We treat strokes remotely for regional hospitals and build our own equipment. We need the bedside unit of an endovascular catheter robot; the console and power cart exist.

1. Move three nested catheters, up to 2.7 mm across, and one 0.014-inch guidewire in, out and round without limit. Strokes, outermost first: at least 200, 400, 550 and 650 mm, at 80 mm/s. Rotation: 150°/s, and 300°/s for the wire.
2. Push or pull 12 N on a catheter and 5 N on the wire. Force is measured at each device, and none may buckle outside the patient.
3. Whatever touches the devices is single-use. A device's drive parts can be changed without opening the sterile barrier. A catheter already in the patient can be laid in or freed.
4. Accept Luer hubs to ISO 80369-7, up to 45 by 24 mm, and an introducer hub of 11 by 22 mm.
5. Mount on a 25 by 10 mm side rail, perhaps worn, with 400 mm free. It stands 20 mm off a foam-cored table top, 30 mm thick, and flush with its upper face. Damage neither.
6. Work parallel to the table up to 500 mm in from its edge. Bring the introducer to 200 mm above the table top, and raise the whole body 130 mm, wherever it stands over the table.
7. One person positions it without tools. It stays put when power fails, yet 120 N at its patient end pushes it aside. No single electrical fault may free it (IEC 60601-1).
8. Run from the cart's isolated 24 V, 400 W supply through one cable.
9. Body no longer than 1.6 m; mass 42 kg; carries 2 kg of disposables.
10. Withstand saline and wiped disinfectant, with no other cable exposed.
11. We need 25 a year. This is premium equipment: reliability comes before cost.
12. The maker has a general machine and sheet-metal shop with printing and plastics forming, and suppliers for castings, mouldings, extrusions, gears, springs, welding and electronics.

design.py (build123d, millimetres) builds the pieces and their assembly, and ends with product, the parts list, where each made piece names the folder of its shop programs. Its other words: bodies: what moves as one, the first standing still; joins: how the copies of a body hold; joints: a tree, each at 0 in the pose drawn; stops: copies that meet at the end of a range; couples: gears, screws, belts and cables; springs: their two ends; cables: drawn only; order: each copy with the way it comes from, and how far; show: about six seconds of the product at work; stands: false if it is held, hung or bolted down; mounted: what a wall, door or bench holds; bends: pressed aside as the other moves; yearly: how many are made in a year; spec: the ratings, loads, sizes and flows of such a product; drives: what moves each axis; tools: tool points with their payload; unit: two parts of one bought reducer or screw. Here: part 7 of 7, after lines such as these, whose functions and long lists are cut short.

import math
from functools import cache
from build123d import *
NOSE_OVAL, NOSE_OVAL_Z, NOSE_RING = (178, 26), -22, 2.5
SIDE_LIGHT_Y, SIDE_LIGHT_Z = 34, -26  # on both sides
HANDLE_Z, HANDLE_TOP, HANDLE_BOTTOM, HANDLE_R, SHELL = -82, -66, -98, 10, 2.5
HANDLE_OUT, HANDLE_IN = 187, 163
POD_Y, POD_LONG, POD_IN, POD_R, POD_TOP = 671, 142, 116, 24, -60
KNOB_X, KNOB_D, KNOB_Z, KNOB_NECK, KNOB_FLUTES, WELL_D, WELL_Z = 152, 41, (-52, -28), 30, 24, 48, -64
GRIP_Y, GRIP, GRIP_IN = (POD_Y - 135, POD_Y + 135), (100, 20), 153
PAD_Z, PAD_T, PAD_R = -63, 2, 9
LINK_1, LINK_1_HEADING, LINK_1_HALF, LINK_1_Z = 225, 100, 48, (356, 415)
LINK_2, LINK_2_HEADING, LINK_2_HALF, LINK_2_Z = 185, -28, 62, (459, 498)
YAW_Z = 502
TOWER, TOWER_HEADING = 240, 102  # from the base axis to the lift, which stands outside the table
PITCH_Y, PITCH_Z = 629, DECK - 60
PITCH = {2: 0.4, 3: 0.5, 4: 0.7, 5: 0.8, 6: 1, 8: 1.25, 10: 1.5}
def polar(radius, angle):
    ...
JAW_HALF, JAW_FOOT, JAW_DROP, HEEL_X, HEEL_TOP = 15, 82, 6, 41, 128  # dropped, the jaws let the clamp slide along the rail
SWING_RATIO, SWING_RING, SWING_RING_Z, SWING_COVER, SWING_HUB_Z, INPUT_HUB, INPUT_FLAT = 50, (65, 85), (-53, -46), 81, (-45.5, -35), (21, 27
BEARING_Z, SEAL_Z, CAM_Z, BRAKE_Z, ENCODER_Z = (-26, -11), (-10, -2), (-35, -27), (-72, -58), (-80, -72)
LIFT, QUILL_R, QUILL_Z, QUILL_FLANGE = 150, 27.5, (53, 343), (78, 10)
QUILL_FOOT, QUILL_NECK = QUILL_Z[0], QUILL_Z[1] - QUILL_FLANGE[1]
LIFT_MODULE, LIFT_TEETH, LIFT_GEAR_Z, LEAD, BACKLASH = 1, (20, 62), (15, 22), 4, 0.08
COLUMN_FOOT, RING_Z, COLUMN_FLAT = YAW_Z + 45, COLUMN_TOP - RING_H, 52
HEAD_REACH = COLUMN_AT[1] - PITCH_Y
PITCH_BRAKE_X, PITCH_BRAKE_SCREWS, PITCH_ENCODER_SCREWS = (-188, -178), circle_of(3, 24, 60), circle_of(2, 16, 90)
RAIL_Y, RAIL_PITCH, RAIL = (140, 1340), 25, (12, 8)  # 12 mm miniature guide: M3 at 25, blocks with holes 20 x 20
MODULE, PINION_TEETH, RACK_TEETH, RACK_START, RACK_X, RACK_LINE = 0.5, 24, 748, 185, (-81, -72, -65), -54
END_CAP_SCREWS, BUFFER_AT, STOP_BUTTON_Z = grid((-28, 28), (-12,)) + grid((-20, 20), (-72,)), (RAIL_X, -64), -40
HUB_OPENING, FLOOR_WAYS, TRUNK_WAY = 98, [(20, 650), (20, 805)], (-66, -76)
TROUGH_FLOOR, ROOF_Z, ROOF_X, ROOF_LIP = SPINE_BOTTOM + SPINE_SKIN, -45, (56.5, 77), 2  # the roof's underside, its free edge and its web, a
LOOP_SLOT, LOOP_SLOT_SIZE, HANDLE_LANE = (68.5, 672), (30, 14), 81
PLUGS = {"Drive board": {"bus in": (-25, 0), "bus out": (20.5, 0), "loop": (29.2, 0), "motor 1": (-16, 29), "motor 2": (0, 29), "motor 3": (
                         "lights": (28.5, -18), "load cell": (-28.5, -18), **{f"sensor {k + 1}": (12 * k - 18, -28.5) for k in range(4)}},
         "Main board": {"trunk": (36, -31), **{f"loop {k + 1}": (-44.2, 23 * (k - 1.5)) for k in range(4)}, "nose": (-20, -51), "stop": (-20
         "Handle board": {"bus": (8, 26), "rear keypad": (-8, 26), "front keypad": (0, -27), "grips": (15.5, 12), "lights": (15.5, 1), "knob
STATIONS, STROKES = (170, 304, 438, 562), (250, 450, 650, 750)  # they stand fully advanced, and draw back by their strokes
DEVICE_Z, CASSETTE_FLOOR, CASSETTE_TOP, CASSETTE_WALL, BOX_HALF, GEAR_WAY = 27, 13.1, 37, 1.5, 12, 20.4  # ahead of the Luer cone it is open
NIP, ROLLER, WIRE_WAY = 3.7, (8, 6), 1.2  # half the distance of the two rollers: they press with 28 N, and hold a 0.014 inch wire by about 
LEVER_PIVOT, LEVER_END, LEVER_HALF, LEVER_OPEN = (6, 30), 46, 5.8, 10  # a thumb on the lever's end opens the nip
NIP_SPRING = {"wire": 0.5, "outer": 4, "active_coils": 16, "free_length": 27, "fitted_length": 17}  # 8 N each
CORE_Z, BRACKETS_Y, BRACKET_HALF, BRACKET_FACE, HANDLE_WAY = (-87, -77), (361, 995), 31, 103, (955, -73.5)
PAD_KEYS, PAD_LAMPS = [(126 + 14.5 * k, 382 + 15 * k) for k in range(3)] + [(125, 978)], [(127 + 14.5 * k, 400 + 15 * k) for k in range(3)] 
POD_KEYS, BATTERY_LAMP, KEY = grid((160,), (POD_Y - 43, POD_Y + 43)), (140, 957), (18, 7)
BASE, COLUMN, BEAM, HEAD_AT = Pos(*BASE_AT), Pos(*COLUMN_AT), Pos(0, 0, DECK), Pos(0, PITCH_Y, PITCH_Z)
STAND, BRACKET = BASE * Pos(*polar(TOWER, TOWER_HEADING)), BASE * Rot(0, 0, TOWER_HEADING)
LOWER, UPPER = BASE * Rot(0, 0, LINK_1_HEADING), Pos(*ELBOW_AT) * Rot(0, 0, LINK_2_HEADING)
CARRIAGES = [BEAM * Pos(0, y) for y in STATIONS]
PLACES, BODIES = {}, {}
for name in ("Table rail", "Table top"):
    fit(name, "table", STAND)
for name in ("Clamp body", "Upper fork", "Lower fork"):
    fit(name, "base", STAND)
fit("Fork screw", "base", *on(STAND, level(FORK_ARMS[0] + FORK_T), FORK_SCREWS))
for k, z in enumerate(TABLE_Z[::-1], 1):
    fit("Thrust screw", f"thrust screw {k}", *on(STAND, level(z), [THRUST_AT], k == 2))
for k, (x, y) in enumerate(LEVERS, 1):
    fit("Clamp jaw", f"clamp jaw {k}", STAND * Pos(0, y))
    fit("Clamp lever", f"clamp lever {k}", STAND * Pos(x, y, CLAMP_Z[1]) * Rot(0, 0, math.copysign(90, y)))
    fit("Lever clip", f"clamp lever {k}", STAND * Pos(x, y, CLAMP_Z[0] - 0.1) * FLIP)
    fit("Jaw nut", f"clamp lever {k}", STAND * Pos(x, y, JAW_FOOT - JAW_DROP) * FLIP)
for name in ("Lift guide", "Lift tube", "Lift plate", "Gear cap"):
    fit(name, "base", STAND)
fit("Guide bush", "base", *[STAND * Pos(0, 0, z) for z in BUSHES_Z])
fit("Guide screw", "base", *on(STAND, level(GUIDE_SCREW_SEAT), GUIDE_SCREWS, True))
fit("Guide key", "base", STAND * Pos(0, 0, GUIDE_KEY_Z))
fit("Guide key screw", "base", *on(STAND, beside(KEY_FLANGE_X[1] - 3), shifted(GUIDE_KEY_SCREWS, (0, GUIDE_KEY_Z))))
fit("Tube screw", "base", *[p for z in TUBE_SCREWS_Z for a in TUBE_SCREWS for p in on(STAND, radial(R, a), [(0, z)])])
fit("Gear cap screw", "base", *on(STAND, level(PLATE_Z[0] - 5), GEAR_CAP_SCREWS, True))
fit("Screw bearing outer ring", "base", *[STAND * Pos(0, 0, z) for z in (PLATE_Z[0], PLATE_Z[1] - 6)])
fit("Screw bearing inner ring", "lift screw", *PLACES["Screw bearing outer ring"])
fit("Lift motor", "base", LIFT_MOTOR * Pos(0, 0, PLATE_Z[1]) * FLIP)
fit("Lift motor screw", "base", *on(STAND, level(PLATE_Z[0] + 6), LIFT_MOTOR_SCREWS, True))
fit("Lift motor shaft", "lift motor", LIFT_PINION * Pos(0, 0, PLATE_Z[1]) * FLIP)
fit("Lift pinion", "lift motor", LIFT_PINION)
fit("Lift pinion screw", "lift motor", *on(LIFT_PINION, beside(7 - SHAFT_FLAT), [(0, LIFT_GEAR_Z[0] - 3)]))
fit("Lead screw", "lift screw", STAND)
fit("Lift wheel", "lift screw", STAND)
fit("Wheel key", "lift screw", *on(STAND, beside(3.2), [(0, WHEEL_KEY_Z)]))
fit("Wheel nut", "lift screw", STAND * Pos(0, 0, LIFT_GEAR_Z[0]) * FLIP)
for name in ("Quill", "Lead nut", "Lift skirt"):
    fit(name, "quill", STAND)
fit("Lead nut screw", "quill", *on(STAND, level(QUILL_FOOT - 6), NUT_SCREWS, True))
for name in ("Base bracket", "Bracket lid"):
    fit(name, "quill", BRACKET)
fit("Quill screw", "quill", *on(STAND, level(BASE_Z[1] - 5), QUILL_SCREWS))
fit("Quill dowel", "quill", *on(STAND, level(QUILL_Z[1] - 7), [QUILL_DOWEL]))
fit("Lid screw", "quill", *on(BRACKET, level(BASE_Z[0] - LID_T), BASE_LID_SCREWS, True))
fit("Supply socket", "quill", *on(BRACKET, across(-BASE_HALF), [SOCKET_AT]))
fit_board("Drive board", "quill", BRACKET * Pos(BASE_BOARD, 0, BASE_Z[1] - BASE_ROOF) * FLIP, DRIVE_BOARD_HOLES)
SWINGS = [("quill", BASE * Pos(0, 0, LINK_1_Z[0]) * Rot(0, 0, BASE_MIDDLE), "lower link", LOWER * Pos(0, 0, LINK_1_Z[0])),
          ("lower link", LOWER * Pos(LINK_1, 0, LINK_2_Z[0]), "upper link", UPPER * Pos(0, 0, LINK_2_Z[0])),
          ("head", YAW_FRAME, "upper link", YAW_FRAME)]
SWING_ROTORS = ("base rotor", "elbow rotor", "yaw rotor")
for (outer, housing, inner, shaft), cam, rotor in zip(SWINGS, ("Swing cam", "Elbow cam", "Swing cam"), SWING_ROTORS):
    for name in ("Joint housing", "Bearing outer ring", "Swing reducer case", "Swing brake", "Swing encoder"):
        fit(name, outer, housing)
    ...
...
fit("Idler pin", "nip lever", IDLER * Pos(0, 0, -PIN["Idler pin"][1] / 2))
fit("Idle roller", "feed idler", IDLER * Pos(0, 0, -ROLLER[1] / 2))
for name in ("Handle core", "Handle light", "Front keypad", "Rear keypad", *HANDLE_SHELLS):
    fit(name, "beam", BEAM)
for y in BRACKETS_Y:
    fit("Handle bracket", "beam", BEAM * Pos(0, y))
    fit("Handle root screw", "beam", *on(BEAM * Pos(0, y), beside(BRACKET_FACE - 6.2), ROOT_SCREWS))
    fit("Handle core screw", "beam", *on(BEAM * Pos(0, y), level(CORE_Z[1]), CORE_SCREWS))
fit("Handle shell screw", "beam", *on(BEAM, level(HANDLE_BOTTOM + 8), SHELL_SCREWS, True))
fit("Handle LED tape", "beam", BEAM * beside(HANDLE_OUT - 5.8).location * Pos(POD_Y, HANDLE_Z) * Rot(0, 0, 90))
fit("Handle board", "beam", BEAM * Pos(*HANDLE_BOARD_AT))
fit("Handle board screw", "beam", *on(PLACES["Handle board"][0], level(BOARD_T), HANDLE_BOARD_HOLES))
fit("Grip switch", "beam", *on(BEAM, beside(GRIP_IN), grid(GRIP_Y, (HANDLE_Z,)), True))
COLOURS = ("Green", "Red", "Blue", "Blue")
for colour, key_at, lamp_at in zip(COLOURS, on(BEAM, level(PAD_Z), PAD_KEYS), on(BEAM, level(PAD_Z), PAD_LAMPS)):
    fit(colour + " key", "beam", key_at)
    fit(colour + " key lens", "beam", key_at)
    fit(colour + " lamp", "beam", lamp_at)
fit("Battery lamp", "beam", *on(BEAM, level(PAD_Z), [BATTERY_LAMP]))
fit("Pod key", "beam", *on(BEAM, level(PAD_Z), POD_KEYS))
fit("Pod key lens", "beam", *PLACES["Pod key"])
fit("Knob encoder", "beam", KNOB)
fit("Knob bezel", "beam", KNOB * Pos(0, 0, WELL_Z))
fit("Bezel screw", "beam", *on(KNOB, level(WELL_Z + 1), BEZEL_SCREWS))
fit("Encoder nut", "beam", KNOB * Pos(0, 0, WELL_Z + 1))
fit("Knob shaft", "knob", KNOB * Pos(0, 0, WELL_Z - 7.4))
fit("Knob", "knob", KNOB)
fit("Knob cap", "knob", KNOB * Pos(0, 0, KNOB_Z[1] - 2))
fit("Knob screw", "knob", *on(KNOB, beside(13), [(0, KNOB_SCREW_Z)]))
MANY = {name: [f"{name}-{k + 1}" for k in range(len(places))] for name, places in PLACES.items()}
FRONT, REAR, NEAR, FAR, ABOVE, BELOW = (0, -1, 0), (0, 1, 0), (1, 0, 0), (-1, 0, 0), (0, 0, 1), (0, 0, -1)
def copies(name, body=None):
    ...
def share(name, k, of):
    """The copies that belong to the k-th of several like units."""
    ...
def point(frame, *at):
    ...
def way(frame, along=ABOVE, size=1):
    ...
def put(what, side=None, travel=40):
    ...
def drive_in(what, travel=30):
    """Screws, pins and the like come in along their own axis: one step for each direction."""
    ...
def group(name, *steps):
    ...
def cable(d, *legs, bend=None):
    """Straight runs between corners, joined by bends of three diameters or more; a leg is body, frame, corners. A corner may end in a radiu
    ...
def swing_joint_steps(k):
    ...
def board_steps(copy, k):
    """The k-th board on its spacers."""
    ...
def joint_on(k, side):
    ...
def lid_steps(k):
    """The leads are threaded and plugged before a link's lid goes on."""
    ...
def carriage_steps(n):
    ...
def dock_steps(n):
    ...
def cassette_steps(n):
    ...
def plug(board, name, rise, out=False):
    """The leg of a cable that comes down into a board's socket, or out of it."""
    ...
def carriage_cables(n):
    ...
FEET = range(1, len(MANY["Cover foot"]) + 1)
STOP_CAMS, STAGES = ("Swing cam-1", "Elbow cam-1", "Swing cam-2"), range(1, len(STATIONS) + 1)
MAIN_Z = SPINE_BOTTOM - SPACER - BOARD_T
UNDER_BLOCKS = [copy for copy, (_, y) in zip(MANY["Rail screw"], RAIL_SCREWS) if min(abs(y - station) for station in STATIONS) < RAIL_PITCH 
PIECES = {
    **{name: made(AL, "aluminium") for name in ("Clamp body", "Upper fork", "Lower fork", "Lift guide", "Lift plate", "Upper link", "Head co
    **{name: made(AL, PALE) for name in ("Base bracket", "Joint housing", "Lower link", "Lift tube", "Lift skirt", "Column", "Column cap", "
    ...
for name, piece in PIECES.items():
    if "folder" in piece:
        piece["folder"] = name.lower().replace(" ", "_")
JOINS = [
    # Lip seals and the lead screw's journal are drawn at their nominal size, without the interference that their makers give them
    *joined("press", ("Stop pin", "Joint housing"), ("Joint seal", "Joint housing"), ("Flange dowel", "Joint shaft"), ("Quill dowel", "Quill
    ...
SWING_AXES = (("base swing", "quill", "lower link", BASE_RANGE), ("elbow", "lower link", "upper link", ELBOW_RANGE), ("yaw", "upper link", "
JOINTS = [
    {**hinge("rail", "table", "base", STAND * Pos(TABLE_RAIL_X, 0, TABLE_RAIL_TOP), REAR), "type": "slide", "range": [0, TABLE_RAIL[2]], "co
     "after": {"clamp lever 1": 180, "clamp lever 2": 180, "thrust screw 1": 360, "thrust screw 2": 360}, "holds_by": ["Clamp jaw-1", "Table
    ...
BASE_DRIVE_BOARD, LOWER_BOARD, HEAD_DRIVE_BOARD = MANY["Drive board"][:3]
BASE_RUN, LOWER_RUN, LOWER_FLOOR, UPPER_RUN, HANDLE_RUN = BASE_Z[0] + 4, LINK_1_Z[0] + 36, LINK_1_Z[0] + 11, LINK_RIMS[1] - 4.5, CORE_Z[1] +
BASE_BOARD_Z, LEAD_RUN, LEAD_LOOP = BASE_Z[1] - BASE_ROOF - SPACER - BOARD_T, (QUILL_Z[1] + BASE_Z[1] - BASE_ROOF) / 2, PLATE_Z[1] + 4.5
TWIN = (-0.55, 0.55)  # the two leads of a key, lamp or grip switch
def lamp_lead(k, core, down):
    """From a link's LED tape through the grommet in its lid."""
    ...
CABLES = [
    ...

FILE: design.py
    *[cable(2.5, ("lower link", LOWER, (LINK_1 - r, side * 8, LINK_2_Z[0] + z), (LINK_1 - r, side * 8, LOWER_FLOOR + 3), (175, side * 8, LOWER_FLOOR + 3), (158, side * 8, LOWER_FLOOR + 11.6)), plug(LOWER_BOARD, name, 12))
      for side, r, z, name in ((1, 28, BRAKE_Z[0], "brake 2"), (-1, 19, ENCODER_Z[0], "sensor 4"))],
    *[cable(1, lamp_lead(0, core, LOWER_RUN + 8), plug(LOWER_BOARD, "lights", 33.4)) for core in TWIN],
    *[cable(1, lamp_lead(1, core, UPPER_RUN - 8), ("upper link", UPPER, (4.5, core, UPPER_RUN - 8)), ("lower link", UPPER, (4.5, core, LOWER_FLOOR + 6)),
            ("lower link", LOWER, (LINK_1 - 30, core - 5, LOWER_FLOOR + 6), (155, core - 5, LOWER_FLOOR + 6)), plug(LOWER_BOARD, "lights", 16)) for core in TWIN],

    # lift motor, with its brake and encoder: a hanging loop, and up through the quill
    *[cable(d, ("base", STAND, (*polar(36, 168), z), (*polar(34, 185 + 2 * lane), z), (*polar(34, 185 + 2 * lane), LEAD_LOOP)), ("quill", STAND, (*polar(17, 220 + 4 * lane), LEAD_LOOP), (*polar(17, 220 + 4 * lane), QUILL_NECK - 45)),
            ("quill", BRACKET, (TOWER + 2, lane, QUILL_NECK - 10), (TOWER + 2, lane, LEAD_RUN), (175, lane, LEAD_RUN), (175, lane, BASE_BOARD_Z - 25)), plug(BASE_DRIVE_BOARD, name, 25))
      for d, lane, z, name in ((3.5, 0, 126, "motor 3"), (1.5, 3, 134, "brake 1"), (1.5, -3, 130, "sensor 4"))],
    # yaw brake, yaw encoder and light ring, then the pitch drive
    *[cable(2, ("head", COLUMN, start, (*start[:2], PITCH_Z + z), (36, y, PITCH_Z + z)), ("head", HEAD_AT, (-176, HEAD_REACH + y, z)), plug(HEAD_DRIVE_BOARD, name, 15.4)) for start, y, z, name in (
        ((4, 29, YAW_Z - BRAKE_Z[0]), 4.3, 42, "brake 2"), ((12, -16, YAW_Z - ENCODER_Z[0]), -4.3, 42, "sensor 4"), ((0, 10, RING_Z + 1.5), 0, 48.7, "lights"))],
    cable(3, ("head", HEAD_AT, (-161, 27, 0), (-161, 86, 0)), plug(HEAD_DRIVE_BOARD, "motor 1", 26)),
    *[cable(2, ("head", HEAD_AT, (x, y, z), (-192, y + 8, z), (-192, 70, z), (-179, 86, z)), plug(HEAD_DRIVE_BOARD, name, 12.4)) for x, y, z, name in ((PITCH_BRAKE_X[0], 24, 6, "brake 1"), (-191, 18, -6, "sensor 1"))],
    *[lead for n in STAGES for lead in carriage_cables(n)],
    # nose lights and stop button
    cable(3, plug("Main board-1", "nose", 12, True), ("beam", BEAM, (*FLOOR_WAYS[0], MAIN_Z - 12), (*FLOOR_WAYS[0], -76), (20, 625, -76), (20, 600, -79), (20, 117, -79), (20, 117, -40), (0, 40, -28), (0, 4, NOSE_OVAL_Z))),
    *[cable(1.5, ("beam", BEAM, (side * 60, 4, NOSE_OVAL_Z), (side * 60, SIDE_LIGHT_Y, SIDE_LIGHT_Z), (side * 94.4, SIDE_LIGHT_Y, SIDE_LIGHT_Z))) for side in (1, -1)],
    cable(3, plug("Main board-1", "stop", 12, True), ("beam", BEAM, (*FLOOR_WAYS[1], MAIN_Z - 12), (*FLOOR_WAYS[1], -76), (20, 830, -76), (20, 855, -79), (20, 1365, -79), (20, 1365, STOP_BUTTON_Z), (20, 1384, STOP_BUTTON_Z), (8, 1384, STOP_BUTTON_Z))),
    # handle
    cable(3, plug("Main board-1", "handle", 23, True), ("beam", BEAM, (HANDLE_LANE, LOOP_SLOT[1] - 2, MAIN_Z - 23), (HANDLE_LANE, LOOP_SLOT[1] - 2, TROUGH_FLOOR + 2), (HANDLE_LANE, HANDLE_WAY[0] - 55, TROUGH_FLOOR + 2),
                                                        (HANDLE_LANE - 1, HANDLE_WAY[0] - 20, HANDLE_WAY[1]), (HANDLE_LANE - 1, *HANDLE_WAY), (114, *HANDLE_WAY), (140, 895, HANDLE_RUN),
                                                        (168.7, 866, HANDLE_RUN), (168.7, 730, HANDLE_RUN)), plug("Handle board-1", "bus", 11)),
    *[cable(1, ("beam", BEAM * Pos(core, 0), (*at, PAD_Z - 3), (*at, HANDLE_RUN), (180.2, 920, HANDLE_RUN), (180.2, 722, HANDLE_RUN), (150, 716, HANDLE_RUN)), plug("Handle board-1", "rear keypad", 11))
      for at in (PAD_KEYS[3], PAD_LAMPS[3], BATTERY_LAMP) for core in TWIN],
    *[cable(1, ("beam", BEAM * Pos(core, 0), (*at, PAD_Z - 3), (*at, HANDLE_RUN), (168.7, 450, HANDLE_RUN), (168.7, 612, HANDLE_RUN)), plug("Handle board-1", "front keypad", 11))
      for at in PAD_KEYS[:3] + PAD_LAMPS[:3] for core in TWIN],
    *[cable(1, ("beam", BEAM * Pos(0, 0, core), (GRIP_IN, y + lane, HANDLE_Z), (167, y + lane, HANDLE_Z), (167, POD_Y + PLUGS["Handle board"][name][1] + math.copysign(14, y - POD_Y), -78)), plug("Handle board-1", name, 8))
      for y in GRIP_Y for name, lane in (("grips", 0.6), ("enable", -0.6)) for core in TWIN],
    cable(1.5, ("beam", BEAM, (KNOB_X, POD_Y - 8, WELL_Z - 8), (KNOB_X - 2, POD_Y - 18, WELL_Z - 10)), plug("Handle board-1", "knob", 8)),
    *[cable(1.5, ("beam", BEAM, (*at, PAD_Z - 3), (*at, -72), (134, at[1] + math.copysign(14, POD_Y - at[1]), -72)), plug("Handle board-1", "pod keys", 12)) for at in POD_KEYS],
    cable(1.5, ("beam", BEAM, (HANDLE_OUT - 5, POD_Y + 8, HANDLE_Z + 4), (HANDLE_OUT - 5.5, POD_Y + 8, HANDLE_RUN + 1), (168, POD_Y + 1, HANDLE_RUN + 1)), plug("Handle board-1", "lights", 9)),
]

# Machine screws go in with thread locker, which stands in no join
ORDER = [
    put("Table rail"), put("Table top", NEAR), put("Clamp body", ABOVE), *drive_in("Clamp lever", 100), put("Lever clip", BELOW, 50), put("Clamp jaw", BELOW, 60), put("Jaw nut", BELOW),
    group("upper fork", put("Upper fork"), put("Thrust screw-1", BELOW)), group("lower fork", put("Lower fork"), put("Thrust screw-2", ABOVE)),
    put("@upper fork", ABOVE), put("@lower fork", BELOW), *drive_in("Fork screw", 80),
    group("lift guide", put("Lift guide"), put("Guide bush-1", BELOW, 80), put("Guide bush-2", ABOVE)), put("@lift guide", ABOVE), *drive_in("Guide screw", 40),
    put("Quill", ABOVE, 290), put("Guide key", NEAR, 20), *drive_in("Guide key screw", 15), put(["Lead screw", "Lead nut"], BELOW, 200), *drive_in("Lead nut screw"),
    put("Lift tube", BELOW, 130), *drive_in(MANY["Tube screw"][3:], 15),
    group("lift plate", put("Lift plate"), put(["Screw bearing outer ring-1", "Screw bearing inner ring-1"], BELOW), put(["Screw bearing outer ring-2", "Screw bearing inner ring-2"], ABOVE),
          put(["Lift motor", "Lift motor shaft"], ABOVE), *drive_in("Lift motor screw"), put("Lift pinion", BELOW), *drive_in("Lift pinion screw", 10)),
    put("@lift plate", BELOW, 150), *drive_in(MANY["Tube screw"][:3], 15), {"put": MANY["Wheel key"], "path": [way(STAND, NEAR, 3), way(STAND, BELOW, 20)]}, put("Lift wheel", BELOW), put("Wheel nut", BELOW),
    put("Gear cap", BELOW), *drive_in("Gear cap screw"),
    *[swing_joint_steps(k) for k in range(3)],
    group("base bracket", put("Base bracket"), put("Lift skirt", BELOW, 80), *drive_in("Supply socket"), *board_steps(BASE_DRIVE_BOARD, 0), *joint_on(0, ABOVE)),
    *drive_in("Quill dowel"), put("@base bracket", ABOVE, 180), *drive_in("Quill screw"),
    put("Lower link", ABOVE), *drive_in(share("Flange screw", 0, 3), 70), *board_steps(LOWER_BOARD, 1), *joint_on(1, ABOVE), put("Bracket lid", BELOW, 15), *drive_in(copies("Lid screw", "quill"), 15),
    *lid_steps(0), put("Upper link", ABOVE), *drive_in(share("Flange screw", 1, 3), 70), *lid_steps(1),
    group("rotor", put("Rotor shaft"), put("Pitch rotor", NEAR)),
    group("motor cap", put("Motor cap"), put(["Rotor bearing outer ring-2", "Rotor bearing inner ring-2"], FAR)),
    group("pitch drive", put("Head core"), put(["Rotor bearing outer ring-1", "Rotor bearing inner ring-1"], NEAR), put("Pitch stator", NEAR), put("@rotor", NEAR, 60), put("@motor cap", NEAR),
          put(["Reducer case", "Reducer output", "Wave generator"], NEAR), *drive_in("Reducer screw", 55), put("Pitch stop", NEAR), *drive_in("Pitch stop screw", 65),
          put(["Pitch brake", "Pitch brake rotor"], FAR), *drive_in("Pitch brake screw"),
          put("Pitch encoder ring", FAR), put("Pitch encoder", FAR), *drive_in("Pitch encoder screw"), *board_steps("Drive board-3", 2)),
    group("column cap", put("Column cap"), put("LED ring", BELOW)),
    group("guard", put("Guard bush"), put("Guard sleeve", FAR)),
    # The trunk is threaded and plugged, and lid and shells go on, while the head still hangs above its link
    group("head", put("Column"), *joint_on(2, BELOW), put("Light ring", ABOVE), put("@column cap", ABOVE), *drive_in("Column cap screw"), *drive_in("Head dowel"),
          put("@pitch drive", NEAR), *drive_in("Head screw", 60), put("Head sleeve", NEAR, 80), put("@guard", NEAR, 90),
          put("Head lid", NEAR), *drive_in(copies("Lid screw", "head")), put("Upper head shell", ABOVE, 90), put("Lower head shell", BELOW, 90), *drive_in("Head shell screw")),
    put("@head", ABOVE), *drive_in(share("Flange screw", 2, 3), 60),
    put("Pitch hub", NEAR), *drive_in("Output screw"), *drive_in("Hub dowel"), put("Barrel", NEAR, 70), *drive_in("Barrel screw", 20),
    group("nose", put("Nose cap"), put("Nose ring", FRONT), put("Nose face", FRONT), put("Nose LED tape", REAR, 25), put(MANY["Long peg magnet"][:2], ABOVE), *drive_in(MANY["Light strip"][2:]), *drive_in(MANY["Short LED tape"][2:], 20)),
    group("tail", put("Tail cap"), put(MANY["Long peg magnet"][2:], ABOVE), *drive_in("Stop button"), *drive_in("Stop button nut")),
    group("beam", put("Spine"), put("Spine sleeve", FAR), put("Handle sleeve", NEAR), put(["Floor grommet", "Way grommet"], BELOW), {"put": MANY["Loop clip"], "path": [way(BEAM, ABOVE, 20), way(BEAM, FAR, 25), way(BEAM, ABOVE, 70)]},
          *[put([MANY["Guide rail"][k], *MANY["Guide block"][k::2]], ABOVE, 80) for k in (0, 1)], *drive_in([c for c in MANY["Rail screw"] if c not in UNDER_BLOCKS]),
          {**put(UNDER_BLOCKS, ABOVE), "aside": {copy: [0, 3 * RAIL_PITCH, 0] for copy in MANY["Guide block"]}}, put("Rack", ABOVE, 60), *drive_in("Rack screw", 60),
          *board_steps("Main board", 3), put("Bulkhead-1", FRONT), put("Bulkhead-2", REAR), *drive_in("Bulkhead screw"), *drive_in("Buffer", 10),
          put("@nose", FRONT), put("@tail", REAR), *drive_in("End cap screw", 20), put("Magnetic scale", ABOVE, 80)),
    put("@beam", NEAR), *drive_in("Spine screw"),
    *[step for n in STAGES for step in carriage_steps(n)], put("Far shoulder", ABOVE, 70), *drive_in("Shoulder screw"),
    *drive_in("Side spacer"), group("lower shell", put("Lower shell"), put(["Keel boss", "Belly boss"], ABOVE, 80)), put("@lower shell", BELOW, 80), *drive_in(["Keel screw", "Belly screw", "Side screw"], 50),
    put("Service hatch", BELOW), *drive_in("Service screw", 50),
    put("Handle bracket", NEAR), *drive_in("Handle root screw"), put("Handle core", NEAR), *drive_in("Handle core screw"), put("Handle LED tape", NEAR),
    *[group(f"{end.lower()} handle", put(end + " upper shell"), put(end + " keypad", ABOVE), put(lamps, ABOVE), *[put(key, ABOVE) for key in keys], put(grip, FAR, 10)) for end, lamps, keys, grip in (
        ("Front", ["Green lamp", "Red lamp", "Blue lamp-1"], [[f"{colour} key-1", f"{colour} key lens-1"] for colour in COLOURS[:3]], "Grip switch-1"),
        ("Rear", ["Blue lamp-2", "Battery lamp"], [["Blue key-2", "Blue key lens-2"]], "Grip switch-2"))],
    group("pod top", put("Pod upper shell"), put(["Knob encoder", "Knob shaft"], BELOW), put("Knob bezel", ABOVE), *drive_in("Bezel screw"), put("Encoder nut", ABOVE), put("Knob", ABOVE), *drive_in("Knob screw"), put("Knob cap", ABOVE),
          *[put(pair, ABOVE) for pair in zip(MANY["Pod key"], MANY["Pod key lens"])]),
    group("pod bottom", put("Pod lower shell"), put("Handle board", ABOVE), *drive_in("Handle board screw")),
    *[put(part, (0.1, 0, 1)) for part in ("@front handle", "@rear handle", "@pod top")], put("Handle light", BELOW), *[put(part, BELOW) for part in ("Front lower shell", "Rear lower shell", "@pod bottom")], *drive_in("Handle shell screw"),
    group("band", put("Band"), put("Slot lip-1", BELOW, 70), put("Slot lip-2", BELOW, 70), put("Deck magnet", ABOVE)), put("@band", ABOVE, 70), *drive_in("Band screw"),
    *[step for n in STAGES for step in dock_steps(n)],
    group("drape", put("Drape"), put("Near drape lip", ABOVE), put("Far drape lip", ABOVE)), put("@drape", ABOVE), *[step for n in STAGES for step in cassette_steps(n)],
    group("sheath holder", put("Sheath holder"), put(MANY["Holder magnet"][:2], BELOW)), put("@sheath holder", ABOVE), *drive_in("Tube ferrule-1"),
    group("tube anchor", put("Tube anchor"), put(MANY["Holder magnet"][2:], BELOW), put("Tension spring", REAR), put("Tube ferrule-2", REAR), put("Anchor pin", FAR)), put("@tube anchor", ABOVE),
    *[group(f"foot {k}", put(f"Cover foot-{k}"), put(f"Cover magnet-{k}", BELOW)) for k in FEET],
    group("cover", put("Cover"), *[put(f"@foot {k}", BELOW) for k in FEET], put("Lid", ABOVE), *[put(pair, FAR) for pair in zip(MANY["Hinge base"], MANY["Hinge leaf"])]), put("@cover", ABOVE, 50),
]

# The bag of thin film that covers arm, body and handle is bonded to the drape's rim, and passes under the cover's feet; nothing moves through it. The wire's spare length stays in its dispenser tube.
# Bag, sheath, catheters, wire and flush lines are left out
product = {
    "name": "Endovascular catheter robot, bedside unit",
    "yearly": 25,
    "pieces": PIECES,
    "bodies": BODIES,
    "joins": JOINS,
    "joints": JOINTS,
    "stops": [*[{"joint": name, "at": end, "between": [STOP_CAMS[k], MANY["Stop pin"][k]]} for k, (name, _, _, span) in enumerate(SWING_AXES) for end in span],
              *[{"joint": "lift", "at": end, "between": ["Quill-1", "Guide key-1"]} for end in (0, LIFT)],
              {"joint": "travel 1", "at": 0, "between": ["Carriage-1", "Buffer-1"]}, {"joint": "travel 4", "at": -STROKES[-1], "between": ["Carriage-4", "Buffer-2"]},
              {"joint": "lid", "at": 0, "between": ["Lid-1", "Cover-1"]},
              {"joint": "nip", "at": 0, "between": ["Idle roller-1", "Feed roller-1"]}, {"joint": "nip", "at": LEVER_OPEN, "between": ["Nip lever-1", "Wire gripper-1"]},
              *[{"joint": f"clamp jaw {k}", "at": end, "between": [f"Clamp jaw-{k}", other]} for k in (1, 2) for end, other in ((0, "Table rail-1"), (JAW_DROP, f"Jaw nut-{k}"))]],

    "couples": [{"follows": "lift screw", "drive": "lift", "ratio": -360 / LEAD, "between": ["Lead screw-1", "Lead nut-1"], "unit": True},
                {"follows": "lift motor", "drive": "lift screw", "ratio": -LIFT_TEETH[1] / LIFT_TEETH[0], "between": ["Lift pinion-1", "Lift wheel-1"]},
                *[{"follows": rotor, "drive": name, "ratio": SWING_RATIO * (1 if moves == SWINGS[k][0] else -1), "between": [MANY["Swing wave generator"][k], MANY["Swing reducer output"][k]], "unit": True}
                  for k, (rotor, (name, _, moves, _)) in enumerate(zip(SWING_ROTORS, SWING_AXES))],
                {"follows": "pitch rotor", "drive": "pitch", "ratio": -100, "between": ["Wave generator-1", "Reducer output-1"], "unit": True},
                *[{"follows": f"pinion {n}", "drive": f"travel {n}", "ratio": math.degrees(2 / (MODULE * PINION_TEETH)), "between": [f"Travel pinion-{n}", "Rack-1"]} for n in STAGES],
                *[{"follows": f"roll drive {n}", "drive": f"roll {n}", "ratio": -1, "between": [f"Drive mitre gear-{n}", f"Spindle mitre gear-{n}"]} for n in STAGES],
                *[{"follows": f"clamp jaw {k}", "drive": f"clamp lever {k}", "ratio": PITCH[10] / 360, "between": [f"Clamp jaw-{k}", f"Clamp lever-{k}"]} for k in (1, 2)],
                {"follows": "cross gear", "drive": "feed", "ratio": -1, "between": ["Cross spur gear-1", "Roller gear-1"]},
                {"follows": "feed shaft", "drive": "cross gear", "ratio": -1, "between": ["Shaft mitre gear-1", "Cross mitre gear-1"]},
                {"follows": "feed drive", "drive": "feed shaft", "ratio": 1, "between": ["Drive mitre gear-5", "Feed mitre gear-1"]},
                {"follows": "feed idler", "drive": "feed", "between": ["Idle roller-1", "Feed roller-1"], "friction": True}],
    "drives": [{"joint": "lift", "by": ["Lift motor-1", "Lift motor shaft-1"], "rated": 900, "peak": 1130, "speed": 13, "brake": True},  # 2 A and 2.5 A; weight, payload and the bushes' friction ask 870 N at full reach
               {"joint": "pitch", "by": ["Pitch stator-1", "Pitch rotor-1"], "rated": 47, "peak": 58, "speed": 3, "brake": True},  # 2 A and 2.5 A; the brake holds 120 N m
               *[{"joint": f"travel {n}", "by": [f"Travel motor-{n}", f"Travel motor shaft-{n}"], "rated": 30, "peak": 60, "speed": 100, "brake": True} for n in STAGES],
               *[{"joint": f"roll {n}", "by": [f"Small motor-{n}", f"Small motor shaft-{n}"], "rated": 0.09, "peak": 0.18, "speed": 360 if n == 4 else 180} for n in STAGES],
               # 5 W at 7500 rpm is 6.4 mN m; through 29:1 at 70% and three meshes at 80% in all, 0.1 N m reaches the roller. On a wire the nip slips from 0.026 N m, which spares the vessel
               {"joint": "feed", "by": ["Small motor-5", "Small motor shaft-5"], "rated": 0.09, "peak": 0.18, "speed": round(math.degrees(100 / NIP)), "with": "roll 4"}],
    "tools": [{"on": dock, "at": point(frame, 0, 0, DEVICE_Z), "payload_kg": 0.5} for dock, frame in zip(MANY["Dock"], CARRIAGES)],
    "springs": [{"copy": copy, "from": ["spindle 4", point(at)], "to": ["nip lever", point(at, 0, 0, NIP_SPRING["fitted_length"])]} for copy, at in zip(MANY["Nip spring"], PLACES["Nip spring"])],
    "bends": [[lip, other] for lips, inside in ((["Slot lip"], []), (["Near drape lip", "Far drape lip"], ["Peg magnet", "Dock screw"])) for lip in put(lips)["put"]
              for other in put(["Catheter tube guide", "Wire tube guide", "Neck shroud", "Drive neck", "Coupler", "Coupler spring", *inside])["put"]],
    "cables": CABLES,
    "order": ORDER,
    "show": [{"move": {"base swing": -25, "elbow": 45, "lift": 120, "yaw": -20}, "seconds": 1.5},
             {"move": {"pitch": 15, "lid": 110, **{f"travel {n}": -STROKES[n - 1] for n in STAGES}}, "seconds": 1.5},
             {"move": {**{f"travel {n}": 0 for n in STAGES}, **{f"roll {n}": 180 * n for n in STAGES}, "feed": 720, "knob": 90}, "seconds": 2.5},
             {"move": {"lid": 0}, "seconds": 0.8}],
    "spec": {"grams": 42000, "volts": 24, "watts": 400},
    "stands": False,
    "mounted": ["Table rail-1", "Table top-1"],
}
